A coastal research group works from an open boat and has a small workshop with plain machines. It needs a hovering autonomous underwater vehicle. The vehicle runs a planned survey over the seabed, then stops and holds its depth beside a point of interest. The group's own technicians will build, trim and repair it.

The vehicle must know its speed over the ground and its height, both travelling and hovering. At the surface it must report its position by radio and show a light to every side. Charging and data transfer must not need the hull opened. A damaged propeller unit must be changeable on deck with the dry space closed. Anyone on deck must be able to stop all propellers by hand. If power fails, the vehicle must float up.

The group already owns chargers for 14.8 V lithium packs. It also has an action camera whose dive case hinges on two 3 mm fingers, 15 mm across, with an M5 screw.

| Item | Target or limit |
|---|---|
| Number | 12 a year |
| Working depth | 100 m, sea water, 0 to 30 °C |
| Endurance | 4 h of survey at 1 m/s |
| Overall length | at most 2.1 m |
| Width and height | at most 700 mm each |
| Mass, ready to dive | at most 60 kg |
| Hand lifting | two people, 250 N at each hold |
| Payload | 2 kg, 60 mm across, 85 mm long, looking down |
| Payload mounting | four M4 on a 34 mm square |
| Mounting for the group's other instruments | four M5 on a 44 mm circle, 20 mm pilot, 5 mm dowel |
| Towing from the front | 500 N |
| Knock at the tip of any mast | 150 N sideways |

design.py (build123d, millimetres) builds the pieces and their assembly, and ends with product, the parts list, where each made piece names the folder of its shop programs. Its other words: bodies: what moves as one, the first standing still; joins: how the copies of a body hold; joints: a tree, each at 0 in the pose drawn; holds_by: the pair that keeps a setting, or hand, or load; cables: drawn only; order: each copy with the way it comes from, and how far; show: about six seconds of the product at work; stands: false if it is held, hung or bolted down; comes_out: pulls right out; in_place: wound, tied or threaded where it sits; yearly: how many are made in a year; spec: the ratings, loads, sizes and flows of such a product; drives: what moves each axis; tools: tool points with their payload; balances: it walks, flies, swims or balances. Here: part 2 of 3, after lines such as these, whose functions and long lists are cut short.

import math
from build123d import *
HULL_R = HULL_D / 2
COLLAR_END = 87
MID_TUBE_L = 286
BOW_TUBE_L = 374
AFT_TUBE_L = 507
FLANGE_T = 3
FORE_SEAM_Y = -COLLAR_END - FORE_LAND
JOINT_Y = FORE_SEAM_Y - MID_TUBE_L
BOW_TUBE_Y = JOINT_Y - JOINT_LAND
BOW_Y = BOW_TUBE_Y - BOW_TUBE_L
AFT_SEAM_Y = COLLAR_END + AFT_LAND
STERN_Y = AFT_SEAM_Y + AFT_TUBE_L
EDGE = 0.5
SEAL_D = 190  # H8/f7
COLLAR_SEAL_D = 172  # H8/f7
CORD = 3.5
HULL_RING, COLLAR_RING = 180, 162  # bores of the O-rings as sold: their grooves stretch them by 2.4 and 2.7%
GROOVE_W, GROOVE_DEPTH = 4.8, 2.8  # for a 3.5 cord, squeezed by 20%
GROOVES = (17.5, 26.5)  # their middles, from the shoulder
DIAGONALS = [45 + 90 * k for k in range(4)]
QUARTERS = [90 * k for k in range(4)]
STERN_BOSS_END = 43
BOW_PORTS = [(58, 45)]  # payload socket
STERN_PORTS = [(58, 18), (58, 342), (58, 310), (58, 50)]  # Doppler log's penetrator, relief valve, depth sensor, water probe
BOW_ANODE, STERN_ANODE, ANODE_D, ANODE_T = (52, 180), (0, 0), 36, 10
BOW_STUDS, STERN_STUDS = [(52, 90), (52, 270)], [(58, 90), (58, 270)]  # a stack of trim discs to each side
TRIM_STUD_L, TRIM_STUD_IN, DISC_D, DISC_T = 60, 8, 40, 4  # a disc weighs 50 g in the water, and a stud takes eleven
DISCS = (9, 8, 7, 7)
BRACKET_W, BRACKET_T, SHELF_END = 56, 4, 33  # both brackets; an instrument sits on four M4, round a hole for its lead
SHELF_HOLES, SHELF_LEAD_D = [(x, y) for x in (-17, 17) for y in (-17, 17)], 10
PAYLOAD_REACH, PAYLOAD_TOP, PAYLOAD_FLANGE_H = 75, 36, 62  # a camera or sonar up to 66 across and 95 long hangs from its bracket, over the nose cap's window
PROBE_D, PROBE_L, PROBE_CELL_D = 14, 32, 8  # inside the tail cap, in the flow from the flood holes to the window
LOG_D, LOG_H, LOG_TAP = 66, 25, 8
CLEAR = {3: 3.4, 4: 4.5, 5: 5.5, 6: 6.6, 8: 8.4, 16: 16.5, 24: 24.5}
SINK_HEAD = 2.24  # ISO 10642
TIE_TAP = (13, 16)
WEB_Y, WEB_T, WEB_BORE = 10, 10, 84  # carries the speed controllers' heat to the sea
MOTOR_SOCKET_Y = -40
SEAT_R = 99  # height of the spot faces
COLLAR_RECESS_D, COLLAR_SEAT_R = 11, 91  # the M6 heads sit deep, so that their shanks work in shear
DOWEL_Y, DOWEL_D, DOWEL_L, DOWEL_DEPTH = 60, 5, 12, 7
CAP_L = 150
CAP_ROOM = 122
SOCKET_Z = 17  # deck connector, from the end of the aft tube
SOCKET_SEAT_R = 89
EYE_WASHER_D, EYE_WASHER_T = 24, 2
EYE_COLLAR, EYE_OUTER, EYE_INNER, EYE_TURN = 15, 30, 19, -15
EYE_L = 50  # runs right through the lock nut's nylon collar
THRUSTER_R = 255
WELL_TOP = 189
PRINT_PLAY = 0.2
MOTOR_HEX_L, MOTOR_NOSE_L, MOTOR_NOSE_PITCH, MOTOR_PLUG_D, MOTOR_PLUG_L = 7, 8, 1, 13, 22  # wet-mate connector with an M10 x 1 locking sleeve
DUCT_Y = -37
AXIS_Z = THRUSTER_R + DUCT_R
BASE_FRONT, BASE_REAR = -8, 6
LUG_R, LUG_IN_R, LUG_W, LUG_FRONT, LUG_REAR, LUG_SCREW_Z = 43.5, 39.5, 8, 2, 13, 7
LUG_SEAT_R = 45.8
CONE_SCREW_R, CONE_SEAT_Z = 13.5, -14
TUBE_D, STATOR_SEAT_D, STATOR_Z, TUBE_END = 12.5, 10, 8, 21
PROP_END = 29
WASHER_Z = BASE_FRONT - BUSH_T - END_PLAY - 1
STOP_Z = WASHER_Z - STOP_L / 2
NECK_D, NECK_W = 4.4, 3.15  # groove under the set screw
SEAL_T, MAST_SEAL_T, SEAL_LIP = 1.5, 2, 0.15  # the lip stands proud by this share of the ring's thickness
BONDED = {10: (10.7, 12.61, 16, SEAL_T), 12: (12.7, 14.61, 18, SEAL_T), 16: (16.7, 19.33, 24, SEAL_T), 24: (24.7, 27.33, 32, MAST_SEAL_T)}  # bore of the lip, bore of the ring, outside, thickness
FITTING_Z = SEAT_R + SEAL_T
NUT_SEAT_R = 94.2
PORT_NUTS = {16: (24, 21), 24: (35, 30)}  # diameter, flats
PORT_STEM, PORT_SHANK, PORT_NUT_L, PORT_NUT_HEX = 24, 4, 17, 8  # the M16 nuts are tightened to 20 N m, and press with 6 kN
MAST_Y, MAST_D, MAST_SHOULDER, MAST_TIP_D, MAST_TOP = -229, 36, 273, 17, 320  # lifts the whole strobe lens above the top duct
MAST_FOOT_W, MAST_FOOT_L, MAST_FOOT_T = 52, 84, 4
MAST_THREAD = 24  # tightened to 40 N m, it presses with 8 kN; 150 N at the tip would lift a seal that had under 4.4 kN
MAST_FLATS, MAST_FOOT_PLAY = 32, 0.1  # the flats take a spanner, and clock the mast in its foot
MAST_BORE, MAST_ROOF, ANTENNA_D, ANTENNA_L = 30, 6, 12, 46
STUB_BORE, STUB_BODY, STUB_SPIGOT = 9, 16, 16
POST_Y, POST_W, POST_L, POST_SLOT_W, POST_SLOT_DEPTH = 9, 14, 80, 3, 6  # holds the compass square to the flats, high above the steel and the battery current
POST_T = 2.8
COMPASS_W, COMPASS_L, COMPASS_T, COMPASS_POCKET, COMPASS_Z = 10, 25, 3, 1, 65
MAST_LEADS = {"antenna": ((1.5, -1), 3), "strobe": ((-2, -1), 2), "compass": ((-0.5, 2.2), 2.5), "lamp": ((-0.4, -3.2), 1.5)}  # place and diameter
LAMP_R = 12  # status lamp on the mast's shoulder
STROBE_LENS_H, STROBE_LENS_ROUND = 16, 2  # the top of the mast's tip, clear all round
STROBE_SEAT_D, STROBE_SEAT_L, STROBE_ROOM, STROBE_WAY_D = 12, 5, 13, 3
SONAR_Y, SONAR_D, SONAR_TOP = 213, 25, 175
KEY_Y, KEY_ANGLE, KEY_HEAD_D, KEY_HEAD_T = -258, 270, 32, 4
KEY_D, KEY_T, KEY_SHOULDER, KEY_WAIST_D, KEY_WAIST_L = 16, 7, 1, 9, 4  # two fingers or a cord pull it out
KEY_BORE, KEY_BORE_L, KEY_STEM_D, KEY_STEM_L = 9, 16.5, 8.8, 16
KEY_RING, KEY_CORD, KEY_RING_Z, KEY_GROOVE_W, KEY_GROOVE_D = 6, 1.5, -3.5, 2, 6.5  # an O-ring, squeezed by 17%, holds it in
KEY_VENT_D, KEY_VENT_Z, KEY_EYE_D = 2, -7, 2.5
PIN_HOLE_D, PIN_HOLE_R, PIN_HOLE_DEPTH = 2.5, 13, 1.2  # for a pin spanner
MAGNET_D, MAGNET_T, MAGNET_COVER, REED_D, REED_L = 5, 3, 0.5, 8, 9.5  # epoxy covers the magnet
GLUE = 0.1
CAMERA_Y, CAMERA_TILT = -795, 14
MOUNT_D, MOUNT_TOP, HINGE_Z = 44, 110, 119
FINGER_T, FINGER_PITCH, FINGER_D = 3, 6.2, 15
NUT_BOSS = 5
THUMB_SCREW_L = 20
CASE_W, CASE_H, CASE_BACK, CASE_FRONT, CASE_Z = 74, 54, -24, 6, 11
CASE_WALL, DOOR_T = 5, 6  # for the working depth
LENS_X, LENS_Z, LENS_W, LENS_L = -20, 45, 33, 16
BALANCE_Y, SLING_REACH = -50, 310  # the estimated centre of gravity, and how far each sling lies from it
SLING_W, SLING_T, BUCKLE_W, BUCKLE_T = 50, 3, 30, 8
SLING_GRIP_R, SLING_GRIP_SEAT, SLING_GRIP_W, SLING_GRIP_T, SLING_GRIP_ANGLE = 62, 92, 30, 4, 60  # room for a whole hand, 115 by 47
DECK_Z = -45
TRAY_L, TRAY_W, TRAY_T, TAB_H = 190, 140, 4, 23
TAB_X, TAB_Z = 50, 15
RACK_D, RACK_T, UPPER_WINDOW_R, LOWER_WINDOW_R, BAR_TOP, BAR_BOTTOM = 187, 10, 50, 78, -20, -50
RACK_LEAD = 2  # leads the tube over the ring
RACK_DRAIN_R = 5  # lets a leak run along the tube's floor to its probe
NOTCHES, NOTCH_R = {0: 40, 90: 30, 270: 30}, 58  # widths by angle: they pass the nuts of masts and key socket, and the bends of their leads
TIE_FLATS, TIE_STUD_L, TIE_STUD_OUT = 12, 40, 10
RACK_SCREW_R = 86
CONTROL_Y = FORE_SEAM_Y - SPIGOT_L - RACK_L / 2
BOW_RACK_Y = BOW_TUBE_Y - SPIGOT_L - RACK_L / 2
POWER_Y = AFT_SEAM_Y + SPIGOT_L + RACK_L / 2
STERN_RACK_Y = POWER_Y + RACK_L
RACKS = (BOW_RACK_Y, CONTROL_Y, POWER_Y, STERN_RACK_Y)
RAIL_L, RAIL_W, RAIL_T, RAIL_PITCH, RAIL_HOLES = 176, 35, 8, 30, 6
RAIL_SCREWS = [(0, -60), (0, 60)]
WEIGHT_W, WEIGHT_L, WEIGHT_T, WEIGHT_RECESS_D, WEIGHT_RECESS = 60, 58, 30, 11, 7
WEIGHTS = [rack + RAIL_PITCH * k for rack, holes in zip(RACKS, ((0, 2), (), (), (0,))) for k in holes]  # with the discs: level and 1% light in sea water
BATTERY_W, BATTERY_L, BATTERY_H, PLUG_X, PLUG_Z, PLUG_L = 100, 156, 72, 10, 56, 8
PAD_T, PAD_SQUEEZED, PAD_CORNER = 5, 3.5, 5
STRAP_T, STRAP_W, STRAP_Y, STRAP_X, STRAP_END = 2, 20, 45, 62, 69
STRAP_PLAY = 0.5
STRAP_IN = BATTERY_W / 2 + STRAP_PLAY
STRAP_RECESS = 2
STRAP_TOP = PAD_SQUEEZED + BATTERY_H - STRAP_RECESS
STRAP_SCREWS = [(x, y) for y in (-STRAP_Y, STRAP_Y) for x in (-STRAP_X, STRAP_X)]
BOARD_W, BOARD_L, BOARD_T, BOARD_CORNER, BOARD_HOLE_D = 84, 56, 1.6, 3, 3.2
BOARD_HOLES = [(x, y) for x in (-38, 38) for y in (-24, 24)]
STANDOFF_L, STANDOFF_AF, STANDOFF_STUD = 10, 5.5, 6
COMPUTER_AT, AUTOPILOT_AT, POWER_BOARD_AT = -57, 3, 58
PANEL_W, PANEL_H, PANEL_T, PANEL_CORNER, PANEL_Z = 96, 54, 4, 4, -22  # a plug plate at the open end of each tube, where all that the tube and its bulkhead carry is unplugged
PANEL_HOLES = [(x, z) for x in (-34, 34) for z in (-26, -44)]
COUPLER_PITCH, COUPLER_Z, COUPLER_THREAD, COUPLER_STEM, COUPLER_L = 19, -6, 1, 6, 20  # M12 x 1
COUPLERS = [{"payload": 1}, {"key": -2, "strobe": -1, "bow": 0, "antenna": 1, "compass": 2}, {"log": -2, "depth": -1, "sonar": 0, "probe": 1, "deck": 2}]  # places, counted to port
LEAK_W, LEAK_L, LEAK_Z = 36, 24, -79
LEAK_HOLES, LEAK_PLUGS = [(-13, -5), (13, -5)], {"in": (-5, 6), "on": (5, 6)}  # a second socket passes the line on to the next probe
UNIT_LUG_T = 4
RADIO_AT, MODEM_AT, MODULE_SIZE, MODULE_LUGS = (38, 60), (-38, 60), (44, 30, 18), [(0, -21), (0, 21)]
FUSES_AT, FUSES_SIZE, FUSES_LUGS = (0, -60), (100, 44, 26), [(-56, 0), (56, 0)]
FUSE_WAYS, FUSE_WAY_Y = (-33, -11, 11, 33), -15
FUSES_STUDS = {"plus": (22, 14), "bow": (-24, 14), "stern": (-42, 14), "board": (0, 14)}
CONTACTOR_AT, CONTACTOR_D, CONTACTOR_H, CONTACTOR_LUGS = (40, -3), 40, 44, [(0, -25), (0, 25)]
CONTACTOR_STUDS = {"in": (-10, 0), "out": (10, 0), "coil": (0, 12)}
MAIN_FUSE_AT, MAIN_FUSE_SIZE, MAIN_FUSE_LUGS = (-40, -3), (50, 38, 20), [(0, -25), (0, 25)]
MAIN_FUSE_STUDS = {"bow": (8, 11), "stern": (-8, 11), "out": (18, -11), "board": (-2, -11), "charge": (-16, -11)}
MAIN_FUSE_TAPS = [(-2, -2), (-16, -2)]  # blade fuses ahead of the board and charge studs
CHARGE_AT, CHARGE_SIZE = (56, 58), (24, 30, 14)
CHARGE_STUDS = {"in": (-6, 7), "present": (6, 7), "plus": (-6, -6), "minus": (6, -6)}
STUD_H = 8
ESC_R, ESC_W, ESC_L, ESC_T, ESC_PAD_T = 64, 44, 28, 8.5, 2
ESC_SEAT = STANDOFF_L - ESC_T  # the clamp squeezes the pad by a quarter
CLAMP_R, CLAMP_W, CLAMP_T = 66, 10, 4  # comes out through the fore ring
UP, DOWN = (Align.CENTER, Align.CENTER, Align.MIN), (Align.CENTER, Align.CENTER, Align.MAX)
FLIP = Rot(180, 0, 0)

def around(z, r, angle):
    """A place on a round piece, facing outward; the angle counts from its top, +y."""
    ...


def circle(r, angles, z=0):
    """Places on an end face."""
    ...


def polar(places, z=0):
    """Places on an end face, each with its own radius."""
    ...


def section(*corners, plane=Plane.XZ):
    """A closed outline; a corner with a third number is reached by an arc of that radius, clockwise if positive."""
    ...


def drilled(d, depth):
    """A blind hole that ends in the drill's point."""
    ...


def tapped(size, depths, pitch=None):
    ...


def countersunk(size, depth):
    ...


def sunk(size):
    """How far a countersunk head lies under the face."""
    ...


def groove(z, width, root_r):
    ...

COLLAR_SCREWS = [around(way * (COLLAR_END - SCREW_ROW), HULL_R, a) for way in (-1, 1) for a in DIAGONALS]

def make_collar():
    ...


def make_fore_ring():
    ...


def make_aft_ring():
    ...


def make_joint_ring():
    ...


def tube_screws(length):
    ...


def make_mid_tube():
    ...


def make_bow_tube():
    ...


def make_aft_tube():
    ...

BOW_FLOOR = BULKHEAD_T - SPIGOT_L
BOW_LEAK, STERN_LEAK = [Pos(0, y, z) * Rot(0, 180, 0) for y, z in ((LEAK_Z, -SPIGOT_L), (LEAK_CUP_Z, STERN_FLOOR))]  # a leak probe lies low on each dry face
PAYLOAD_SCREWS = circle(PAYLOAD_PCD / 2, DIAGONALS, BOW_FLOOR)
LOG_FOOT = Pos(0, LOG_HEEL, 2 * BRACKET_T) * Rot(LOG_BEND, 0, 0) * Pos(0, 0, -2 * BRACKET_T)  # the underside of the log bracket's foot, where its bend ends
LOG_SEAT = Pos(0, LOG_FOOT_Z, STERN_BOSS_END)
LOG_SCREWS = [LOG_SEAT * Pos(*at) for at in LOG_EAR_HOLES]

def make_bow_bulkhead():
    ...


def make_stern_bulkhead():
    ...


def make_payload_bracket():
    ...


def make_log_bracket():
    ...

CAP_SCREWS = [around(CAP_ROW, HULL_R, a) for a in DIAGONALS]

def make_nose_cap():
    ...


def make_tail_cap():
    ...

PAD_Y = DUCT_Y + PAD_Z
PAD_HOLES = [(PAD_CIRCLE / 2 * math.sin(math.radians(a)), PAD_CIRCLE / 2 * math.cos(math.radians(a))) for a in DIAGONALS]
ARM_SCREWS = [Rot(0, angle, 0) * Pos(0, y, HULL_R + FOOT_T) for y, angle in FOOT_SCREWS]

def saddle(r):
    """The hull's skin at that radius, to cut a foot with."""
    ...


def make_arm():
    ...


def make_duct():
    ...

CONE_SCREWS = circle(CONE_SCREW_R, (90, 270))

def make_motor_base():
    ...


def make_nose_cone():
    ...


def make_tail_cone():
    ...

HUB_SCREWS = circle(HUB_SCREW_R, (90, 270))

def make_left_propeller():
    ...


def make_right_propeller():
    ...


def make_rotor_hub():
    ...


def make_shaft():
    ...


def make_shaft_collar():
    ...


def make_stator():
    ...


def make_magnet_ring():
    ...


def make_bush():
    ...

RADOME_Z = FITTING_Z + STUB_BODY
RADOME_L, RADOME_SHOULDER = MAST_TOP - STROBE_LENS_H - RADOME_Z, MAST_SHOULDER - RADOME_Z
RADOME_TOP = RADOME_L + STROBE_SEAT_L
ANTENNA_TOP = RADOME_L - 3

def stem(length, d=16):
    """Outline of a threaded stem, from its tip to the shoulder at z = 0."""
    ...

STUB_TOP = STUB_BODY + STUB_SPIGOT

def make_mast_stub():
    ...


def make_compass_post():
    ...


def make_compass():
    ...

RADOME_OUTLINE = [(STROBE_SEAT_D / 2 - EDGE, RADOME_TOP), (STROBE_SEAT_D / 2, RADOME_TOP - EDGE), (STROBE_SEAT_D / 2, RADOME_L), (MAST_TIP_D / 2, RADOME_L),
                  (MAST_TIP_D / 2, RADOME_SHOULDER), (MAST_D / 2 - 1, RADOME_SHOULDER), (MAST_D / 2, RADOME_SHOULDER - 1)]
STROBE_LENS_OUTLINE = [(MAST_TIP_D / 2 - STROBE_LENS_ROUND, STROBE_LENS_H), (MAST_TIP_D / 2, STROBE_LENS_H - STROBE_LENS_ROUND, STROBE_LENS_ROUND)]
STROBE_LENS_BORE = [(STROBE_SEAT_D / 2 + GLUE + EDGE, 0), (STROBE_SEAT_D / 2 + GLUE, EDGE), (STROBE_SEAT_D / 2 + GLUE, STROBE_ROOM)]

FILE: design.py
def make_radome():
    with BuildPart() as radome:
        revolve(section((0, RADOME_TOP), *RADOME_OUTLINE, (MAST_D / 2, 0), (MAST_BORE / 2 + EDGE, 0), (MAST_BORE / 2, EDGE), (MAST_BORE / 2, RADOME_SHOULDER - MAST_ROOF),
                        (ANTENNA_D / 2, RADOME_SHOULDER - MAST_ROOF), (ANTENNA_D / 2, ANTENNA_TOP), (0, ANTENNA_TOP)))
        with Locations((0, -LAMP_R, RADOME_SHOULDER)):
            Hole(5 / 2 + GLUE / 2, MAST_ROOF + 1)
        Hole(STROBE_WAY_D / 2)
    return radome.part


def make_strobe_lens():
    with BuildPart() as lens:
        revolve(section((0, STROBE_LENS_H), *STROBE_LENS_OUTLINE, (MAST_TIP_D / 2, 0), *STROBE_LENS_BORE, (0, STROBE_ROOM)))
    return lens.part


def make_mast_foot():
    with BuildPart() as foot:
        with BuildSketch(Plane.XY.offset(HULL_R - 10)):
            RectangleRounded(MAST_FOOT_W, MAST_FOOT_L, 4)
        extrude(amount=20)
        add(saddle(HULL_R + MAST_FOOT_T), mode=Mode.INTERSECT)
        add(saddle(HULL_R), mode=Mode.SUBTRACT)
        chamfer(foot.faces().sort_by(SortBy.AREA)[-1].edges(), 0.8)  # blunt edge on the hull
        with BuildSketch():
            Circle(MAST_D / 2 + PRINT_PLAY)
            Rectangle(MAST_FOOT_W, MAST_FLATS + 2 * MAST_FOOT_PLAY, mode=Mode.INTERSECT)
        extrude(amount=RADOME_Z, mode=Mode.SUBTRACT)
    return foot.part


def make_mast_potting():
    with BuildPart() as potting:
        Cylinder(STUB_BORE / 2 - GLUE, STUB_TOP + PORT_STEM, align=UP)
        for at, d in MAST_LEADS.values():
            with Locations(at):
                Hole(d / 2)
    return potting.part


def port_nut(size):
    d, flats = PORT_NUTS[size]
    with BuildPart() as lock:
        Cylinder(d / 2, PORT_NUT_L, align=DOWN)
        Hole(size / 2)
        with BuildSketch(Plane.XY.offset(-PORT_NUT_L)):
            Circle(d)
            RegularPolygon(flats / 2, 6, major_radius=False, mode=Mode.SUBTRACT)
        extrude(amount=PORT_NUT_HEX, mode=Mode.SUBTRACT)
    return lock.part


def make_port_nut():
    return port_nut(16)


def make_mast_nut():
    return port_nut(MAST_THREAD)


def make_antenna():
    with BuildPart() as antenna:
        Cylinder(ANTENNA_D / 2 - GLUE, ANTENNA_L - 8, align=DOWN)
        Cylinder(5, ANTENNA_L, align=DOWN)
        Hole(STROBE_WAY_D / 2)
    return antenna.part


def make_strobe():
    """A power LED on its board, with a lens that throws the light out sideways."""
    with BuildPart() as led:
        revolve(section((0, 0), (5.5, 0), (5.5, 1.6), (4, 1.6), (4, 4), (2.8, 4), (1.6, 5.8), (2.8, 7.5), (0, 6.2)))
    return led.part


def make_status_lamp():
    with BuildPart() as led:
        revolve(section((0, 0), (2.9, 0), (2.9, 1), (2.5, 1), (2.5, 6.1), (0, 8.6, -2.5)))
        Box(3, 0.5, 4, align=DOWN)
    return led.part


def make_transducer():
    top = SONAR_TOP - FITTING_Z
    with BuildPart() as transducer:
        revolve(section((0, -PORT_STEM), *stem(PORT_STEM), (SONAR_D / 2, 0), (SONAR_D / 2, 7), (SONAR_D / 2 - 1, 8), (SONAR_D / 2, 9), (SONAR_D / 2, top - 26),
                        (5, top - 2, -60), (0, top, -7), ))
    return transducer.part


KEY_FLOOR = KEY_HEAD_T - KEY_BORE_L
KEY_BORE_OUTLINE = [(KEY_BORE / 2 + EDGE, KEY_HEAD_T), (KEY_BORE / 2, KEY_HEAD_T - 3 * EDGE), (KEY_BORE / 2, KEY_FLOOR)]


def make_key_socket():
    with BuildPart() as socket:
        revolve(section((0, -PORT_STEM), *stem(PORT_STEM), (KEY_HEAD_D / 2, 0), (KEY_HEAD_D / 2, KEY_HEAD_T - 1), (KEY_HEAD_D / 2 - 1, KEY_HEAD_T), (0, KEY_HEAD_T)))
        with Locations(*circle(PIN_HOLE_R, (90, 270), KEY_HEAD_T)):
            drilled(PIN_HOLE_D, PIN_HOLE_DEPTH)
        revolve(section((0, KEY_HEAD_T), *KEY_BORE_OUTLINE, (0, KEY_FLOOR)), mode=Mode.SUBTRACT)
        with Locations((0, 0, -PORT_STEM)):
            Hole(REED_D / 2, REED_L)
    return socket.part


KEY_OUTLINE = [(KEY_STEM_D / 2 - EDGE, -KEY_STEM_L), (KEY_STEM_D / 2, EDGE - KEY_STEM_L), (KEY_STEM_D / 2, 0), (KEY_D / 2, 0), (KEY_D / 2, KEY_T)]
KEY_WAIST_Z = KEY_SHOULDER + KEY_WAIST_L / 2
KEY_EYE, KEY_VENT = around(KEY_WAIST_Z, KEY_WAIST_D / 2, 0), around(KEY_VENT_Z, KEY_STEM_D / 2, 0)


def make_key():
    with BuildPart() as key:
        revolve(section((0, -KEY_STEM_L), *KEY_OUTLINE, (0, KEY_T)))
        groove(KEY_RING_Z, KEY_GROOVE_W, KEY_GROOVE_D / 2)
        groove(KEY_WAIST_Z, KEY_WAIST_L, KEY_WAIST_D / 2)
        with Locations((0, 0, -KEY_STEM_L)):
            Hole(MAGNET_D / 2 + GLUE / 2, MAGNET_T + MAGNET_COVER)
        with Locations(KEY_EYE):
            Hole(KEY_EYE_D / 2, KEY_WAIST_D + 1)
        with Locations(KEY_VENT):  # lets the water in and out under the O-ring
            Hole(KEY_VENT_D / 2, KEY_STEM_D + 1)
        with Locations((0, 0, KEY_T)):
            drilled(KEY_VENT_D, KEY_T - KEY_VENT_Z)
    return key.part


def disc(d, t, bore=0):
    with BuildPart() as part:
        Cylinder(d / 2, t, align=UP)
        if bore:
            Hole(bore / 2)
    return part.part


def finger(x, t, reach):
    """One finger of the camera's hinge, about the x axis."""
    with BuildSketch(Plane.YZ.offset(x - t / 2)) as sketch:
        Circle(FINGER_D / 2)
        with Locations((0, reach / 2)):
            Rectangle(FINGER_D, abs(reach))
    extrude(sketch.sketch, t)


HINGE_SIDE = FINGER_PITCH + FINGER_T / 2


def make_camera_mount():
    top = MOUNT_TOP - HINGE_Z
    with BuildPart() as mount:
        revolve(section((0, top - 16), (MOUNT_D / 2, top - 16), (MOUNT_D / 2, top - 6), (MOUNT_D / 2 - 10, top, -14), (0, top)))
        add(saddle(HULL_R).moved(Pos(0, 0, -HINGE_Z)), mode=Mode.SUBTRACT)
        for x in (-FINGER_PITCH, 0, FINGER_PITCH):
            finger(x, FINGER_T, top - 4)
        with BuildSketch(Plane.YZ.offset(-HINGE_SIDE)):  # the nut's boss
            Circle(FINGER_D / 2 - 1)
            RegularPolygon(4 + PRINT_PLAY, 6, major_radius=False, rotation=30, mode=Mode.SUBTRACT)
        extrude(amount=-NUT_BOSS)
        with Locations(Rot(0, 90, 0)):
            Hole(CLEAR[5] / 2, 20)
    return mount.part


def case_outline(y, inset=0):
    with BuildSketch(Plane.XZ.offset(-y)) as sketch:
        with Locations((0, CASE_Z + CASE_H / 2)):
            RectangleRounded(CASE_W - 2 * inset, CASE_H - 2 * inset, max(8 - inset, 2))
    return sketch.sketch


def stud(place, d):
    """A headed stud through the case's wall."""
    with Locations(place):
        Cylinder(d / 2, CASE_WALL, align=DOWN)
        with Locations((0, 0, -CASE_WALL)):
            Cylinder(d / 2 + 1.5, CASE_WALL / 2, align=UP)


def make_camera_case():
    with BuildPart() as case:
        extrude(case_outline(CASE_FRONT), CASE_FRONT - CASE_BACK - 4)
        fillet(case.edges().group_by(Axis.Y)[-1], 2)
        for x in (-FINGER_PITCH / 2, FINGER_PITCH / 2):
            finger(x, FINGER_PITCH - FINGER_T, CASE_Z + 2.5)
        with Locations((20, -8, CASE_Z + CASE_H)):  # shutter button
            Cylinder(5, 5, align=UP)
        with Locations(Pos(CASE_W / 2, -8, CASE_Z + 18) * Rot(0, 90, 0), Pos(20, CASE_FRONT, CASE_Z + 15) * Rot(-90, 0, 0)):
            Cylinder(4, 4, align=UP)
        extrude(case_outline(CASE_FRONT - CASE_WALL, CASE_WALL), CASE_FRONT - CASE_BACK, mode=Mode.SUBTRACT)
        for fitted in (make_camera_door(), make_camera_latch(), make_lens_port()):
            add(fitted, mode=Mode.SUBTRACT)
        with Locations(Rot(0, 90, 0)):
            Hole(CLEAR[5] / 2, 20)
    return case.part


def make_camera_door():
    with BuildPart() as door:
        extrude(case_outline(CASE_BACK + 4), 4)
        fillet(door.edges().group_by(Axis.Y)[0], 2)
        extrude(case_outline(CASE_BACK + 1, 8), 2, mode=Mode.SUBTRACT)
        extrude(case_outline(CASE_BACK + 8, CASE_WALL), 4)  # lip with a bead
        extrude(case_outline(CASE_BACK + 8, CASE_WALL - 0.8), 1.5)
        extrude(case_outline(CASE_BACK + 8, CASE_WALL + 1.5), 8 - DOOR_T, mode=Mode.SUBTRACT)
    return door.part


def make_camera_latch():
    with BuildPart() as latch:
        with Locations((0, CASE_BACK + 3, CASE_Z + CASE_H)):
            Box(CASE_W - 10, 10, 4, align=UP)
        with Locations((-10, CASE_BACK + 8, CASE_Z + CASE_H)):
            Box(32, CASE_FRONT - CASE_BACK - 8, 4, align=(Align.CENTER, Align.MIN, Align.MIN))
        chamfer(latch.edges().group_by(Axis.Z)[-1], 1)
        for x in (-18, -2):
            stud(Pos(x, -6, CASE_Z + CASE_H), 4)
    return latch.part


def make_lens_port():
    with BuildPart() as lens:
        with BuildSketch(Plane.XZ.offset(-CASE_FRONT)):
            with Locations((LENS_X, LENS_Z)):
                RectangleRounded(LENS_W, LENS_W, 6)
        extrude(amount=-LENS_L)
        with Locations(Pos(LENS_X, CASE_FRONT + LENS_L, LENS_Z) * Rot(90, 0, 0)):
            Hole(LENS_W / 2 - 4, 2)
        stud(Pos(LENS_X, CASE_FRONT, LENS_Z) * Rot(-90, 0, 0), LENS_W - 14)
    return lens.part


def make_camera():
    with BuildPart() as camera:
        extrude(case_outline(CASE_FRONT - CASE_WALL, CASE_WALL + 2), CASE_FRONT - CASE_WALL - CASE_BACK - DOOR_T)
        extrude(case_outline(CASE_BACK + DOOR_T + 0.5, 10), 1, mode=Mode.SUBTRACT)  # screen
    return camera.part


def make_thumb_screw():
    with BuildPart() as screw:
        revolve(section((0, -THUMB_SCREW_L), (2.5, -THUMB_SCREW_L), (2.5, 0), (5, 0), (5, 5), (3.5, 9), (3.5, 26), (5, 32), (5, 40), (0, 40)))
        with BuildSketch(Plane.XY.offset(31)):
            with PolarLocations(4.5, 3):
                SlotOverall(9, 4)
        extrude(amount=9)
    return screw.part


def make_lifting_sling():
    with BuildPart() as sling:
        Cylinder(HULL_R + SLING_T, SLING_W)
        with Locations((0, HULL_R + 1, 0)):
            Box(BUCKLE_W, BUCKLE_T, SLING_W, align=(Align.CENTER, Align.MIN, Align.CENTER))
        with BuildSketch():
            with Locations(*circle(SLING_GRIP_SEAT, (SLING_GRIP_ANGLE, -SLING_GRIP_ANGLE))):
                Circle(SLING_GRIP_R)
                Circle(SLING_GRIP_R - SLING_GRIP_T, mode=Mode.SUBTRACT)
        extrude(amount=SLING_GRIP_W / 2, both=True)
        Cylinder(HULL_R, SLING_W + 2, mode=Mode.SUBTRACT)
    return sling.part


# ---------------------------------------------------------------- racks
RACK_TAB_HOLES = [(x, DECK_Z + TAB_Z) for x in (-TAB_X, TAB_X)]
RACK_LEAK_HOLES = [(x, LEAK_Z + y) for x, y in LEAK_HOLES]
RAIL_TAPS = [(0, (k - (RAIL_HOLES - 1) / 2) * RAIL_PITCH) for k in range(RAIL_HOLES)]
TIE_ENDS = [Pos(0, 0, TRAY_L / 2), FLIP * Pos(0, 0, TRAY_L / 2)]
PANEL_SCREWS = [(x, z - PANEL_Z) for x, z in PANEL_HOLES]
PANEL_TAPS = [(k * COUPLER_PITCH, COUPLER_Z - PANEL_Z) for k in range(-2, 3)]
WEIGHT_HOLES = [(0, -RAIL_PITCH / 2), (0, RAIL_PITCH / 2)]


def rack_ring_outline():
    with BuildSketch() as windows:
        Circle(LOWER_WINDOW_R)
        with Locations((0, BAR_BOTTOM)):
            Rectangle(RACK_D, RACK_D, align=(Align.CENTER, Align.MIN), mode=Mode.SUBTRACT)
        Circle(UPPER_WINDOW_R)
        with Locations((0, (BAR_TOP + BAR_BOTTOM) / 2)):
            Rectangle(RACK_D, BAR_TOP - BAR_BOTTOM, mode=Mode.SUBTRACT)
        fillet(windows.vertices().filter_by_position(Axis.Y, BAR_BOTTOM - 1, BAR_TOP + 1), 6)
    with BuildSketch() as ring:
        Circle(RACK_D / 2)
        for angle, width in NOTCHES.items():
            with Locations(*circle(NOTCH_R, [angle])):
                RectangleRounded(width, RACK_D, 5, align=(Align.CENTER, Align.MIN), mode=Mode.SUBTRACT)
        with Locations((0, -RACK_D / 2)):
            Circle(RACK_DRAIN_R, mode=Mode.SUBTRACT)
        add(windows.sketch, mode=Mode.SUBTRACT)
    return ring.sketch


def make_rack_ring():
    r = RACK_D / 2
    with BuildPart() as ring:
        extrude(rack_ring_outline(), RACK_T)
        for face, way in ((0, 1), (RACK_T, -1)):
            revolve(section((r - RACK_LEAD - 1, face - way), (r + 1, face - way), (r + 1, face + way * (RACK_LEAD + 1))), mode=Mode.SUBTRACT)
        with Locations(*circle(RACK_SCREW_R, DIAGONALS)):
            Hole(CLEAR[5] / 2)
        with Locations(*[(x, y, RACK_T) for x, y in RACK_TAB_HOLES]):
            countersunk(4, RACK_T)
        with Locations(*RACK_LEAK_HOLES, *PANEL_HOLES):
            Hole(3 / 2)
    return ring.part


def make_tie_rod():
    with BuildPart() as rod:
        with BuildSketch():
            RegularPolygon(TIE_FLATS / 2, 6, major_radius=False)
        extrude(amount=TRAY_L / 2, both=True)
        with Locations(*TIE_ENDS):
            tapped(5, TIE_TAP)
    return rod.part


def make_plug_plate():
    with BuildPart() as panel:
        add(plate(PANEL_W, PANEL_H, PANEL_T, PANEL_CORNER, PANEL_SCREWS, CLEAR[3]))
        with Locations(*PANEL_TAPS):
            Hole(12 / 2)
    return panel.part


def shifted(at, holes):
    return [(at[0] + x, at[1] + y) for x, y in holes]


CONTROL_STANDOFFS = shifted((0, COMPUTER_AT), BOARD_HOLES) + shifted((0, AUTOPILOT_AT), BOARD_HOLES)
CONTROL_SCREWS = shifted(RADIO_AT, MODULE_LUGS) + shifted(MODEM_AT, MODULE_LUGS)
POWER_STANDOFFS = shifted((0, POWER_BOARD_AT), BOARD_HOLES)
POWER_SCREWS = shifted(FUSES_AT, FUSES_LUGS) + shifted(CONTACTOR_AT, CONTACTOR_LUGS) + shifted(MAIN_FUSE_AT, MAIN_FUSE_LUGS) + shifted(CHARGE_AT, MODULE_LUGS)
TAB_SCREWS = [Pos(x, way * TRAY_L / 2, TAB_Z) * Rot(-way * 90, 0, 0) for way in (-1, 1) for x in (-TAB_X, TAB_X)]


def tray(m3, m4):
    with BuildPart() as sheet:
        with BuildSketch(Plane.YZ):
            with Locations((0, -TRAY_T)):
                RectangleRounded(TRAY_L, 4 * TAB_H, 2 * TRAY_T, align=(Align.CENTER, Align.MIN))
            RectangleRounded(TRAY_L - 2 * TRAY_T, 4 * TAB_H, TRAY_T, align=(Align.CENTER, Align.MIN), mode=Mode.SUBTRACT)
            split(bisect_by=Plane.XZ.offset(-TAB_H))
        extrude(amount=TRAY_W / 2, both=True)
        with Locations(*TAB_SCREWS):
            Hole(4 / 2, TRAY_T + 1)
        with Locations(*RAIL_SCREWS):
            countersunk(4, TRAY_T + 1)
        for size, holes in ((3, m3), (4, m4)):
            for hole in holes:
                with Locations(hole):
                    Hole(size / 2, TRAY_T + 1)
    return sheet.part


def make_battery_tray():
    return tray([], STRAP_SCREWS)


def make_control_tray():
    return tray(CONTROL_STANDOFFS, CONTROL_SCREWS)


def make_power_tray():
    return tray(POWER_STANDOFFS, POWER_SCREWS)


def make_trim_rail():
    with BuildPart() as rail:
        Box(RAIL_W, RAIL_L, RAIL_T, align=DOWN)
        with Locations(*RAIL_TAPS):
            Hole(6 / 2)
        with Locations(*RAIL_SCREWS):
            Hole(4 / 2)
    return rail.part


def make_trim_weight():
    with BuildPart() as weight:
        Box(WEIGHT_W, WEIGHT_L, WEIGHT_T, align=DOWN)
        with Locations(*WEIGHT_HOLES):
            CounterBoreHole(CLEAR[6] / 2, WEIGHT_RECESS_D / 2, WEIGHT_RECESS)
    return weight.part


def make_battery_strap():
    t, side, top = STRAP_T, STRAP_IN, STRAP_TOP
    with BuildPart() as strap:
        half = section((0, top), (side - t, top), (side, top - t, t), (side, 2 * t), (side + 2 * t, 0, -2 * t), (STRAP_END, 0), (STRAP_END, t), (side + 2 * t, t),
                       (side + t, 2 * t, t), (side + t, top - t), (side - t, top + t, -2 * t), (0, top + t))
        extrude(half, STRAP_W / 2, both=True)
        mirror(about=Plane.YZ)
        with Locations((-STRAP_X, 0), (STRAP_X, 0)):
            Hole(CLEAR[4] / 2, 5)
    return strap.part


def plate(w, l, t, corner, holes=(), d=BOARD_HOLE_D):
    with BuildPart() as part:
        with BuildSketch():
            RectangleRounded(w, l, corner)
            for hole in holes:
                with Locations(hole):
                    Circle(d / 2, mode=Mode.SUBTRACT)
        extrude(amount=t)
    return part.part


def make_battery_pad():
    return plate(BATTERY_W, BATTERY_L, PAD_T, PAD_CORNER)


def make_battery():
    with BuildPart() as battery:
        Box(BATTERY_W, BATTERY_L, BATTERY_H, align=UP)
        fillet(battery.edges(), 3)
        with BuildSketch(Plane.XZ):  # recesses for the straps
            with Locations((0, BATTERY_H - STRAP_RECESS)):
                Rectangle(BATTERY_W + 2, 12)
                RectangleRounded(BATTERY_W + 0.2, 20, 3, align=(Align.CENTER, Align.MAX), mode=Mode.SUBTRACT)
        recess = extrude(amount=STRAP_W / 2 + STRAP_PLAY, both=True, mode=Mode.PRIVATE)
        with Locations((0, -STRAP_Y), (0, STRAP_Y)):
            add(recess, mode=Mode.SUBTRACT)
        with Locations((0, -BATTERY_L / 2, PLUG_Z)):  # keyed socket
            Box(4 * PLUG_X, 2 * PLUG_L, 14)
    return battery.part


def make_controller_clamp():
    with BuildPart() as clamp:
        with BuildSketch():
            Circle(CLAMP_R + CLAMP_W / 2)
            Circle(CLAMP_R - CLAMP_W / 2, mode=Mode.SUBTRACT)
            with Locations(*circle(CLAMP_R, QUARTERS)):
                Circle(CLEAR[3] / 2, mode=Mode.SUBTRACT)
        extrude(amount=CLAMP_T)
    return clamp.part


# ---------------------------------------------------------------- boards and bought units
def make_autopilot_board():
    return plate(BOARD_W, BOARD_L, BOARD_T, BOARD_CORNER, BOARD_HOLES)


def make_power_board():
    return plate(BOARD_W, BOARD_L, BOARD_T, BOARD_CORNER, BOARD_HOLES)


def make_leak_probe():
    return plate(LEAK_W, LEAK_L, BOARD_T, BOARD_CORNER, LEAK_HOLES)


COMPUTER_PLUGS = {"power": (-22, 23), "autopilot": (-8, 23), "modem": (6, 23), "radio": (20, 23), "network": (30, -8), "payload": (6, -23), "log": (20, -23)}
COMPUTER_PLUG_H = 8


def make_computer():
    with BuildPart() as computer:
        add(plate(BOARD_W, BOARD_L, BOARD_T, BOARD_CORNER, BOARD_HOLES))
        with Locations((0, 0, BOARD_T)):
            with Locations((-8, -4)):  # heat sink
                Box(32, 30, 2, align=UP)
                with GridLocations(5, 0, 7, 1):
                    Box(2, 30, 9, align=UP)
            with Locations(*COMPUTER_PLUGS.values()):
                Box(11, 6, COMPUTER_PLUG_H, align=UP)
            with Locations(COMPUTER_PLUGS["network"]):
                Box(21, 16, COMPUTER_PLUG_H, align=UP)
    return computer.part


def unit(size, lugs, studs, stud_d=6):
    """A boxed unit with screw lugs, and terminals on its top."""
    with BuildPart() as box:
        add(plate(*size, 3))
        for lug in lugs:
            with BuildSketch():
                SlotCenterPoint((0, 0), lug, 12)
            extrude(amount=UNIT_LUG_T)
        with Locations(*lugs):
            Hole(CLEAR[4] / 2)
        with Locations(*[(x, y, size[2]) for x, y in studs]):
            Cylinder(stud_d / 2, STUD_H, align=UP)
    return box.part


MODULE_PLUGS = {"mast": (-12, 0), "data": (12, 0)}


def make_radio():
    return unit(MODULE_SIZE, MODULE_LUGS, MODULE_PLUGS.values(), 8)


def make_modem():
    return unit(MODULE_SIZE, MODULE_LUGS, MODULE_PLUGS.values(), 10)


def make_main_fuse():
    with BuildPart() as holder:
        add(unit(MAIN_FUSE_SIZE, MAIN_FUSE_LUGS, MAIN_FUSE_STUDS.values()))
        with Locations(*[(x, y, MAIN_FUSE_SIZE[2]) for x, y in MAIN_FUSE_TAPS]):
            Box(11, 4, 6, align=UP)
    return holder.part


def make_charge_guard():
    return unit(CHARGE_SIZE, MODULE_LUGS, CHARGE_STUDS.values())


def make_fuse_block():
    with BuildPart() as block:
        add(unit(FUSES_SIZE, FUSES_LUGS, [*FUSES_STUDS.values(), *[(x, FUSE_WAY_Y) for x in FUSE_WAYS]]))
        with Locations(*[(x, 0, FUSES_SIZE[2]) for x in FUSE_WAYS]):  # blade fuses
            Box(19, 5, 6, align=UP)
    return block.part


def make_contactor():
    with BuildPart() as contactor:
        add(unit((CONTACTOR_D, CONTACTOR_D, UNIT_LUG_T), CONTACTOR_LUGS, [(0, 0)]))
        Cylinder(CONTACTOR_D / 2 - 1, CONTACTOR_H, align=UP)
        with Locations(*[(x, y, CONTACTOR_H) for x, y in CONTACTOR_STUDS.values()]):
            Cylinder(3, STUD_H, align=UP)
    return contactor.part


def make_speed_controller():
    return plate(ESC_W, ESC_L, ESC_T, 2)


def make_thermal_pad():
    return plate(ESC_W, ESC_L, ESC_PAD_T, 2)


def fitting(size, stem_l, flats, hexagon_l, d, length, bore=0):
    """A fitting that screws through the hull: stem, hexagon and body."""
    with BuildPart() as part:
        revolve(section((0, -stem_l), *stem(stem_l, size), (0, 0)))
        with BuildSketch():
            RegularPolygon(flats / 2, 6, major_radius=False)
        extrude(amount=hexagon_l)
        Cylinder(d / 2, length, align=UP)
        chamfer(part.edges().group_by(Axis.Z)[-1], 1)
        if bore:
            Hole(bore / 2)
    return part.part


FITTING_STEM, PENETRATOR_L, SOCKET_L, DECK_PLUG_L = 19, 18, 14, 22


def make_penetrator():
    return fitting(10, FITTING_STEM, 16, 7, 14, PENETRATOR_L, 6.5)

def make_motor_socket():
    return fitting(10, FITTING_STEM, 16, MOTOR_HEX_L, 10, MOTOR_HEX_L + MOTOR_NOSE_L)


def make_motor_plug():
    r = MOTOR_PLUG_D / 2
    with BuildPart() as plug:
        revolve(section((0, 0), (r, 0), (r, MOTOR_PLUG_L - 8), (4, MOTOR_PLUG_L), (0, MOTOR_PLUG_L)))
        Cylinder(10 / 2, MOTOR_NOSE_L + 1, align=UP, mode=Mode.SUBTRACT)
    return plug.part


def make_depth_sensor():
    return fitting(10, FITTING_STEM, 16, 7, 15, 12)


def make_vent_plug():
    return fitting(10, FITTING_STEM, 16, 7, 13, 20)


def make_water_probe():
    with BuildPart() as probe:
        add(fitting(10, FITTING_STEM, 16, 8, PROBE_D, PROBE_L))
        with Locations(around(PROBE_L - PROBE_CELL_D, 0, 0)):  # the cell
            Hole(PROBE_CELL_D / 2, PROBE_D)
    return probe.part


def make_payload_socket():
    return fitting(10, FITTING_STEM, 16, 7, 15, 26)


def make_doppler_log():
    with BuildPart() as log:
        Cylinder(LOG_D / 2, LOG_H, align=DOWN)
        chamfer(log.edges().group_by(Axis.Z)[0], 3)
        with Locations(*circle(17, QUARTERS, -LOG_H)):  # four transducers: ahead, astern and to each side
            Hole(8, 1)
        with Locations(*SHELF_HOLES):
            Hole(4 / 2, LOG_TAP)
    return log.part


def make_coupler():
    """A panel coupler with a keyed plug in each end."""
    with BuildPart() as coupler:
        add(fitting(12, COUPLER_STEM, 14, 3, 13, COUPLER_L))
        Cylinder(5, COUPLER_L, align=DOWN)
    return coupler.part


def make_deck_socket():
    with BuildPart() as socket:
        revolve(section((0, -FITTING_STEM), *stem(FITTING_STEM, 12), (9, 0), (9, 1), (7, 1), (7, SOCKET_L), (0, SOCKET_L)))
        with BuildSketch():
            RegularPolygon(16 / 2, 6, major_radius=False, rotation=30)
        extrude(amount=SOCKET_L - 4)
    return socket.part


def make_deck_plug():
    with BuildPart() as plug:
        revolve(section((0, 0), (6.8, 0), (6.8, -3), (8.5, -3), (8.5, 8), (7, 10), (5.5, DECK_PLUG_L), (0, DECK_PLUG_L)))
    return plug.part


def make_eye_bolt():
    wire = (EYE_OUTER - EYE_INNER) / 2
    with BuildPart() as bolt:
        revolve(section((0, -EYE_L), *stem(EYE_L, 8), (EYE_COLLAR / 2, 0), (EYE_COLLAR / 2, 2.5), (2, 5), (0, 5)))
        with Locations(Pos(0, 0, EYE_OUTER / 2 + 2) * Rot(90, 0, 0)):
            Torus(EYE_OUTER / 2 - wire / 2, wire / 2)
    return bolt.part


def seal_ring(size):
    _, bore, d, t = BONDED[size]
    return disc(d, t, bore)


def seal_lip(size):
    """The rubber of a bonded seal, before it is squeezed flush with its ring."""
    r, w, t = BONDED[size][0] / 2, BONDED[size][1] / 2 - 0.01, BONDED[size][3]
    half = [(r, 0.3 * t), (r + (w - r) / 4, -SEAL_LIP * t), ((r + w) / 2, -SEAL_LIP * t), (w, 0)]
    with BuildPart() as lip:
        revolve(section(*half, *[(x, t - z) for x, z in half[::-1]]))
    return lip.part


def o_ring(bore, cord=CORD):
    with BuildPart() as ring:
        Torus((bore + cord) / 2, cord / 2)
    return ring.part


def stretched_o_ring(bore, seal_d):
    """As it lies on the root of its groove, a little thinner than sold."""
    root = seal_d - 2 * GROOVE_DEPTH
    return o_ring(root, CORD * math.sqrt((bore + CORD) / (root + CORD)))


def make_standoff():
    with BuildPart() as standoff:
        with BuildSketch():
            RegularPolygon(STANDOFF_AF / 2, 6, major_radius=False)
        extrude(amount=STANDOFF_L)
        Cylinder(3 / 2, STANDOFF_STUD, align=DOWN)
        with Locations((0, 0, STANDOFF_L)):
            Hole(3 / 2, STANDOFF_STUD)
    return standoff.part


def screw(d, length, head, flats, top):
    """A socket screw; head is its outline, from the shank outward."""
    with BuildPart() as part:
        revolve(section((0, -length), (0.38 * d, -length), (d / 2, 0.12 * d - length), *head, (0, top)))
        if flats:
            with BuildSketch(Plane.XY.offset(top)):
                RegularPolygon(flats / 2, 6, major_radius=False)
            extrude(amount=-0.42 * d, mode=Mode.SUBTRACT)
    return part.part


def cap_screw(d, length):
    r = {3: 2.75, 4: 3.5, 6: 5}[d]
    return screw(d, length, [(d / 2, 0), (r, 0), (r, 0.9 * d), (r - 0.1 * d, d)], {3: 2.5, 4: 3, 6: 5}[d], d)


def sunk_screw(d, length):
    return screw(d, length, [(d / 2, (1 - SINK_HEAD) * d / 2), (SINK_HEAD * d / 2, 0)], {4: 2.5, 5: 3}[d], 0)


def button_screw(d, length):
    return screw(d, length, [(d / 2, 0), (0.95 * d, 0), (0.95 * d, 0.08 * d), (0.4 * d, 0.55 * d, -d)], {3: 2, 4: 2.5, 5: 3}[d], 0.55 * d)


def threaded_rod(d, length):
    return screw(d, length, [(d / 2, 0)], 0, 0)


def make_set_screw():
    return screw(3, 4, [(1.5, 0)], 1.5, 0)


def make_tapping_screw():
    with BuildPart() as part:
        revolve(section((0, -9.5), (0.3, -9.5), (1.45, -7.2), (1.45, 0), (2.75, 0), (2.75, 1.4), (1.8, 2.4), (0, 2.4)))
        with Locations((0, 0, 2.4)):
            with PolarLocations(0, 2, angular_range=180):
                Box(2.8, 0.7, 1.2, align=DOWN, mode=Mode.SUBTRACT)
    return part.part


def nut(d, flats, height, crown_d, overall, depth):
    with BuildPart() as part:
        with BuildSketch():
            RegularPolygon(flats / 2, 6, major_radius=False)
        extrude(amount=height)
        Cylinder(crown_d / 2, overall, align=UP)
        fillet(part.edges().group_by(Axis.Z)[-1], 1 if depth >= overall else crown_d / 2 - 0.2)
        Hole(d / 2, depth)
    return part.part


def make_dowel():
    with BuildPart() as dowel:
        Cylinder(DOWEL_D / 2, DOWEL_L, align=UP)
        chamfer(dowel.edges().filter_by(GeomType.CIRCLE), EDGE)
    return dowel.part


# ---------------------------------------------------------------- places
def aft(y):
    return Plane((0, y, AXIS_Z), x_dir=(-1, 0, 0), z_dir=(0, 1, 0)).location


def fore(y):
    return Plane((0, y, AXIS_Z), x_dir=(1, 0, 0), z_dir=(0, -1, 0)).location


def radial(y, angle, r):
    """On the hull, facing outward; the angle counts from the top toward port."""
    return Pos(0, y, AXIS_Z) * Rot(0, angle, 0) * Pos(0, 0, r)


def deck(rack_y, at=(0, 0), z=0):
    return Pos(at[0], rack_y + at[1], AXIS_Z + DECK_Z + z)


def up(z):
    return Pos(0, 0, z)


SIDES = ("top", "port", "bottom", "starboard")
ARMS = [radial(0, angle, 0) for angle in QUARTERS]
THRUSTERS = [radial(DUCT_Y, angle, THRUSTER_R) * Rot(-90, 0, 0) for angle in QUARTERS]
ROTORS = [at * Rot(0, 0, angle) for at, angle in zip(THRUSTERS, (10, 40, -25, 0))]
TUBES = [(fore(FORE_SEAM_Y), MID_TUBE_L), (fore(BOW_TUBE_Y), BOW_TUBE_L), (aft(AFT_SEAM_Y), AFT_TUBE_L)]
NOSE, TAIL = fore(BOW_Y - FLANGE_T), aft(STERN_Y + FLANGE_T)
RACK_RINGS = [end(y + way * TRAY_L / 2) for y in RACKS for end, way in ((fore, -1), (aft, 1))]
END_RINGS = [RACK_RINGS[k] for k in (0, 2, 7)]  # at the open end of the bow, mid and aft tube
RACK_AXES = [fore(BOW_RACK_Y), fore(CONTROL_Y), aft(POWER_Y), aft(STERN_RACK_Y)]
RACK_BOLTS = circle(RACK_SCREW_R, DIAGONALS)
BATTERY_RACKS = [deck(BOW_RACK_Y) * Rot(0, 0, 180), deck(STERN_RACK_Y)]
LEAK_PROBES = [at * Pos(0, LEAK_Z, RACK_T) for at in END_RINGS] + [fore(BOW_Y) * BOW_LEAK, aft(STERN_Y) * STERN_LEAK]
PANEL_STANDOFFS = [at * Pos(x, y, RACK_T) for at in END_RINGS for x, y in PANEL_HOLES]
PANELS = [at * Pos(0, PANEL_Z, RACK_T + STANDOFF_L) for at in END_RINGS]
SOCKETS = {name: panel * Pos(k * COUPLER_PITCH * panel.x_axis.direction.X, COUPLER_Z - PANEL_Z, PANEL_T) for panel, row in zip(PANELS, COUPLERS) for name, k in row.items()}
DECK_STANDOFFS = [deck(CONTROL_Y, at) for at in CONTROL_STANDOFFS] + [deck(POWER_Y, at) for at in POWER_STANDOFFS]
WEB = fore(WEB_Y)
CONTROLLERS = [WEB * Rot(0, 0, -angle) * Pos(0, ESC_R, ESC_SEAT) for angle in DIAGONALS]
WEB_STANDOFFS = [WEB * at for at in circle(CLAMP_R, QUARTERS)]
WEIGHT_SEATS = [deck(y, z=-TRAY_T - RAIL_T) * FLIP * up(WEIGHT_T) for y in WEIGHTS]
BOW_FACE, STERN_FACE = fore(BOW_Y - BOW_FLOOR), aft(STERN_Y + STERN_BOSS_END)
SMALL_SEATS = [radial(MOTOR_SOCKET_Y, angle, SEAT_R) for angle in QUARTERS] + [BOW_FACE * at for at in polar(BOW_PORTS)] + [STERN_FACE * at for at in polar(STERN_PORTS)]
SMALL_FITTINGS = [at * up(SEAL_T) for at in SMALL_SEATS]
MOTOR_SOCKETS = SMALL_FITTINGS[:4]
MOTOR_PLUGS = [at * up(MOTOR_HEX_L) for at in MOTOR_SOCKETS]
PAYLOAD_SOCKET, LOG_GLAND, VENT_PLUG, DEPTH_SENSOR, WATER_PROBE = SMALL_FITTINGS[4:]
ANODES = [BOW_FACE * polar([BOW_ANODE])[0], STERN_FACE * polar([STERN_ANODE])[0]]
TRIM_STUDS = [BOW_FACE * at for at in polar(BOW_STUDS)] + [STERN_FACE * at for at in polar(STERN_STUDS)]
PAYLOAD = Pos(0, BOW_Y - BOW_FLOOR - PAYLOAD_REACH, AXIS_Z + PAYLOAD_TOP) * Rot(0, 180, 0)
LOG = aft(STERN_Y) * LOG_SEAT * LOG_FOOT.inverse()
BRACKET_SCREWS = [fore(BOW_Y) * at for at in PAYLOAD_SCREWS] + [aft(STERN_Y) * at for at in LOG_SCREWS]
LARGE_SEATS = [radial(SONAR_Y, 0, SEAT_R), radial(KEY_Y, KEY_ANGLE, SEAT_R)]
SONAR, KEY_SOCKET = [at * up(SEAL_T) for at in LARGE_SEATS]
MAST = radial(MAST_Y, 0, FITTING_Z)
KEY = KEY_SOCKET * up(KEY_HEAD_T)
RADOME = radial(MAST_Y, 0, RADOME_Z)
STROBE = RADOME * up(RADOME_TOP)
LAMP = RADOME * Pos(0, -LAMP_R, RADOME_SHOULDER - MAST_ROOF - 1)
POST = MAST * Pos(0, POST_Y, STUB_TOP - POST_SLOT_DEPTH)
COMPASS = POST * Pos(0, COMPASS_POCKET - POST_T / 2, COMPASS_Z)
DECK_SOCKET = radial(STERN_Y + SOCKET_Z, 0, SOCKET_SEAT_R + SEAL_T)
HINGE = radial(CAMERA_Y, 0, HINGE_Z)
CAMERA = HINGE * Rot(-CAMERA_TILT, 0, 0)
SLINGS = [aft(BALANCE_Y + way * SLING_REACH) for way in (-1, 1)]

if __name__ == "__main__":
    hull_o_ring, collar_o_ring = stretched_o_ring(HULL_RING, SEAL_D), stretched_o_ring(COLLAR_RING, COLLAR_SEAL_D)
    hull_screw, collar_screw, end_cap_screw, arm_screw, rail_screw = sunk_screw(4, 10), cap_screw(6, 12), sunk_screw(4, 16), sunk_screw(5, 14), sunk_screw(4, 10)
    pad_screw, cone_screw, rack_screw, anode_screw, weight_screw = cap_screw(3, 20), cap_screw(3, 10), button_screw(5, 20), cap_screw(4, 16), cap_screw(6, 30)
    small_screw, clamp_screw, tab_screw, unit_screw, strap_screw = button_screw(3, 6), button_screw(3, 8), sunk_screw(4, 16), button_screw(4, 8), button_screw(4, 6)
    arm, duct, motor_base, nose_cone, tail_cone = make_arm(), make_duct(), make_motor_base(), make_nose_cone(), make_tail_cone()
    right_propeller, left_propeller, rotor_hub, shaft, shaft_collar = make_right_propeller(), make_left_propeller(), make_rotor_hub(), make_shaft(), make_shaft_collar()
    stator, magnet_ring, bush, washer = make_stator(), make_magnet_ring(), make_bush(), disc(10, 1, 5.3)
    lock_nut, tie_rod, tie_stud, plug_plate, coupler = make_port_nut(), make_tie_rod(), threaded_rod(5, TIE_STUD_L), make_plug_plate(), make_coupler()
    set_screw, tapping_screw, dowel, standoff = make_set_screw(), make_tapping_screw(), make_dowel(), make_standoff()
    motor_socket, motor_plug, eye_washer = make_motor_socket(), make_motor_plug(), disc(EYE_WASHER_D, EYE_WASHER_T, CLEAR[8])
    anode, log_screw, bracket_screw = disc(ANODE_D, ANODE_T, CLEAR[4]), button_screw(4, 10), button_screw(5, 12)
    trim_stud, trim_disc, trim_nut = threaded_rod(5, TRIM_STUD_L), disc(DISC_D, DISC_T, CLEAR[5]), nut(5, 8, 4.7, 7.5, 6.2, 6.2)
    small_seal, small_lip, large_seal, large_lip = seal_ring(10), seal_lip(10), seal_ring(16), seal_lip(16)
    rack_ring, battery_tray, trim_rail, trim_weight = make_rack_ring(), make_battery_tray(), make_trim_rail(), make_trim_weight()
    battery, battery_pad, battery_strap, leak_probe = make_battery(), make_battery_pad(), make_battery_strap(), make_leak_probe()
    speed_controller, thermal_pad, lifting_sling = make_speed_controller(), make_thermal_pad(), make_lifting_sling()
    assembly = Compound(children=[
        aft(0) * make_collar(),  # Collar-1
        fore(-COLLAR_END) * make_fore_ring(),  # Fore ring-1
        aft(COLLAR_END) * make_aft_ring(),  # Aft ring-1
        fore(JOINT_Y) * make_joint_ring(),  # Joint ring-1
        TUBES[0][0] * make_mid_tube(),  # Mid tube-1
        TUBES[1][0] * make_bow_tube(),  # Bow tube-1
        TUBES[2][0] * make_aft_tube(),  # Aft tube-1
        fore(BOW_Y) * make_bow_bulkhead(),  # Bow bulkhead-1
        aft(STERN_Y) * make_stern_bulkhead(),  # Stern bulkhead-1
        NOSE * make_nose_cap(),  # Nose cap-1
        TAIL * make_tail_cap(),  # Tail cap-1
        *[aft(way * (COLLAR_END - at)) * collar_o_ring for way in (-1, 1) for at in GROOVES],  # Collar O-ring
        *[place * up(z) * hull_o_ring for place, length in TUBES for z in (*GROOVES, *[length - at for at in GROOVES])],  # Hull O-ring
        *[aft(0) * at * up(COLLAR_SEAT_R - HULL_R) * collar_screw for at in COLLAR_SCREWS],  # Collar screw
        *[place * at * up(-sunk(4)) * hull_screw for place, length in TUBES for at in tube_screws(length)],  # Hull screw
        *[place * at * up(-sunk(4)) * end_cap_screw for place in (NOSE, TAIL) for at in CAP_SCREWS],  # End cap screw
        *[NOSE * up(z) * eye_washer for z in (CAP_L, CAP_ROOM - EYE_WASHER_T)],  # Eye washer
        NOSE * up(CAP_L + EYE_WASHER_T) * Rot(0, 0, EYE_TURN) * make_eye_bolt(),  # Eye bolt-1
        NOSE * up(CAP_ROOM - EYE_WASHER_T) * FLIP * nut(8, 13, 6.8, 12.2, 9.2, 9.2),  # Eye nut-1
        *[at * arm for at in ARMS],  # Arm
        *[place * at * up(-sunk(5)) * arm_screw for place in ARMS for at in ARM_SCREWS],  # Arm screw
        *[at * Pos(0, DOWEL_Y, HULL_R - DOWEL_DEPTH) * dowel for at in ARMS],  # Dowel
        *[at * Pos(x, PAD_Y + y, WELL_TOP) * FLIP * pad_screw for at in ARMS for x, y in PAD_HOLES],  # Pad screw
        *[at * duct for at in THRUSTERS],  # Duct
        *[at * motor_base for at in THRUSTERS],  # Motor base
        *[at * around(LUG_SCREW_Z, LUG_SEAT_R, angle) * tapping_screw for at in THRUSTERS for angle in QUARTERS],  # Strut screw
        *[at * nose_cone for at in THRUSTERS],  # Nose cone
        *[place * at * up(CONE_SEAT_Z) * FLIP * cone_screw for place in THRUSTERS for at in CONE_SCREWS],  # Cone screw
        *[at * tail_cone for at in THRUSTERS],  # Tail cone
        *[at * stator for at in THRUSTERS],  # Stator
        *[place * at * bush for place in THRUSTERS for at in (up(BASE_FRONT) * FLIP, up(TUBE_END))],  # Bush
        *[at * magnet_ring for at in ROTORS],  # Magnet ring
        *[at * rotor_hub for at in ROTORS],  # Rotor hub
        *[at * shaft for at in ROTORS],  # Shaft
        *[at * up(WASHER_Z) * washer for at in ROTORS],  # Thrust washer
        *[at * up(STOP_Z) * shaft_collar for at in ROTORS],  # Shaft collar
        *[at * around(STOP_Z, NECK_D / 2 + 4, 180) * set_screw for at in ROTORS],  # Set screw
        *[at * right_propeller for at in ROTORS[::2]],  # Right propeller
        *[at * left_propeller for at in ROTORS[1::2]],  # Left propeller
        *[place * at * up(PROP_END) * small_screw for place in ROTORS for at in HUB_SCREWS],  # Propeller screw
        *[at * small_seal for at in SMALL_SEATS],  # Small seal ring
        *[at * small_lip for at in SMALL_SEATS],  # Small seal lip
        *[at * motor_socket for at in MOTOR_SOCKETS],  # Motor socket
        *[at * motor_plug for at in MOTOR_PLUGS],  # Motor plug
        LOG_GLAND * make_penetrator(),  # Penetrator-1
        PAYLOAD_SOCKET * make_payload_socket(),  # Payload socket-1
        VENT_PLUG * make_vent_plug(),  # Vent plug-1
        DEPTH_SENSOR * make_depth_sensor(),  # Depth sensor-1
        WATER_PROBE * make_water_probe(),  # Water probe-1
        PAYLOAD * make_payload_bracket(),  # Payload bracket-1
        LOG * make_log_bracket(),  # Log bracket-1
        LOG * make_doppler_log(),  # Doppler log-1
        *[LOG * Pos(x, y, BRACKET_T) * log_screw for x, y in SHELF_HOLES],  # Log screw
        *[at * up(BRACKET_T) * bracket_screw for at in BRACKET_SCREWS],  # Bracket screw
        *[at * anode for at in ANODES],  # Anode
        *[at * up(ANODE_T) * anode_screw for at in ANODES],  # Anode screw
        *[at * up(TRIM_STUD_L - TRIM_STUD_IN) * trim_stud for at in TRIM_STUDS],  # Trim stud
        *[at * up(k * DISC_T) * trim_disc for at, count in zip(TRIM_STUDS, DISCS) for k in range(count)],  # Trim disc
        *[at * up(count * DISC_T) * washer for at, count in zip(TRIM_STUDS, DISCS)],  # Trim washer
        *[at * up(count * DISC_T + 1) * trim_nut for at, count in zip(TRIM_STUDS, DISCS)],  # Trim nut
        DECK_SOCKET * up(-SEAL_T) * seal_ring(12),  # Deck seal ring-1
        DECK_SOCKET * up(-SEAL_T) * seal_lip(12),  # Deck seal lip-1
        DECK_SOCKET * make_deck_socket(),  # Deck socket-1
        DECK_SOCKET * up(SOCKET_L) * make_deck_plug(),  # Deck plug-1
        *[at * large_seal for at in LARGE_SEATS],  # Large seal ring
        *[at * large_lip for at in LARGE_SEATS],  # Large seal lip
        *[at * up(NUT_SEAT_R - SEAT_R) * lock_nut for at in LARGE_SEATS],  # Port nut
        MAST * up(-MAST_SEAL_T) * seal_ring(MAST_THREAD),  # Mast seal ring-1
        MAST * up(-MAST_SEAL_T) * seal_lip(MAST_THREAD),  # Mast seal lip-1
        radial(MAST_Y, 0, NUT_SEAT_R) * make_mast_nut(),  # Mast nut-1
        radial(MAST_Y, 0, 0) * make_mast_foot(),  # Mast foot-1
        MAST * make_mast_stub(),  # Mast stub-1
        MAST * up(-PORT_STEM) * make_mast_potting(),  # Mast potting-1
        RADOME * make_radome(),  # Radome-1
        RADOME * up(ANTENNA_TOP) * make_antenna(),  # Antenna-1
        STROBE * make_strobe(),  # Strobe-1
        RADOME * up(RADOME_L) * make_strobe_lens(),  # Strobe lens-1
        LAMP * make_status_lamp(),  # Status lamp-1
        POST * make_compass_post(),  # Compass post-1
        COMPASS * make_compass(),  # Compass-1
        SONAR * make_transducer(),  # Transducer-1
        KEY_SOCKET * make_key_socket(),  # Key socket-1
        KEY_SOCKET * up(-PORT_STEM) * disc(REED_D - 2 * GLUE, REED_L),  # Reed switch-1
        KEY * make_key(),  # Key-1
        KEY * up(MAGNET_COVER - KEY_STEM_L) * disc(MAGNET_D, MAGNET_T),  # Key magnet-1
        KEY * up(KEY_RING_Z) * o_ring(KEY_RING, KEY_CORD),  # Key O-ring-1
        HINGE * make_camera_mount(),  # Camera mount-1
        HINGE * Rot(0, 90, 0) * up(HINGE_SIDE) * make_thumb_screw(),  # Thumb screw-1
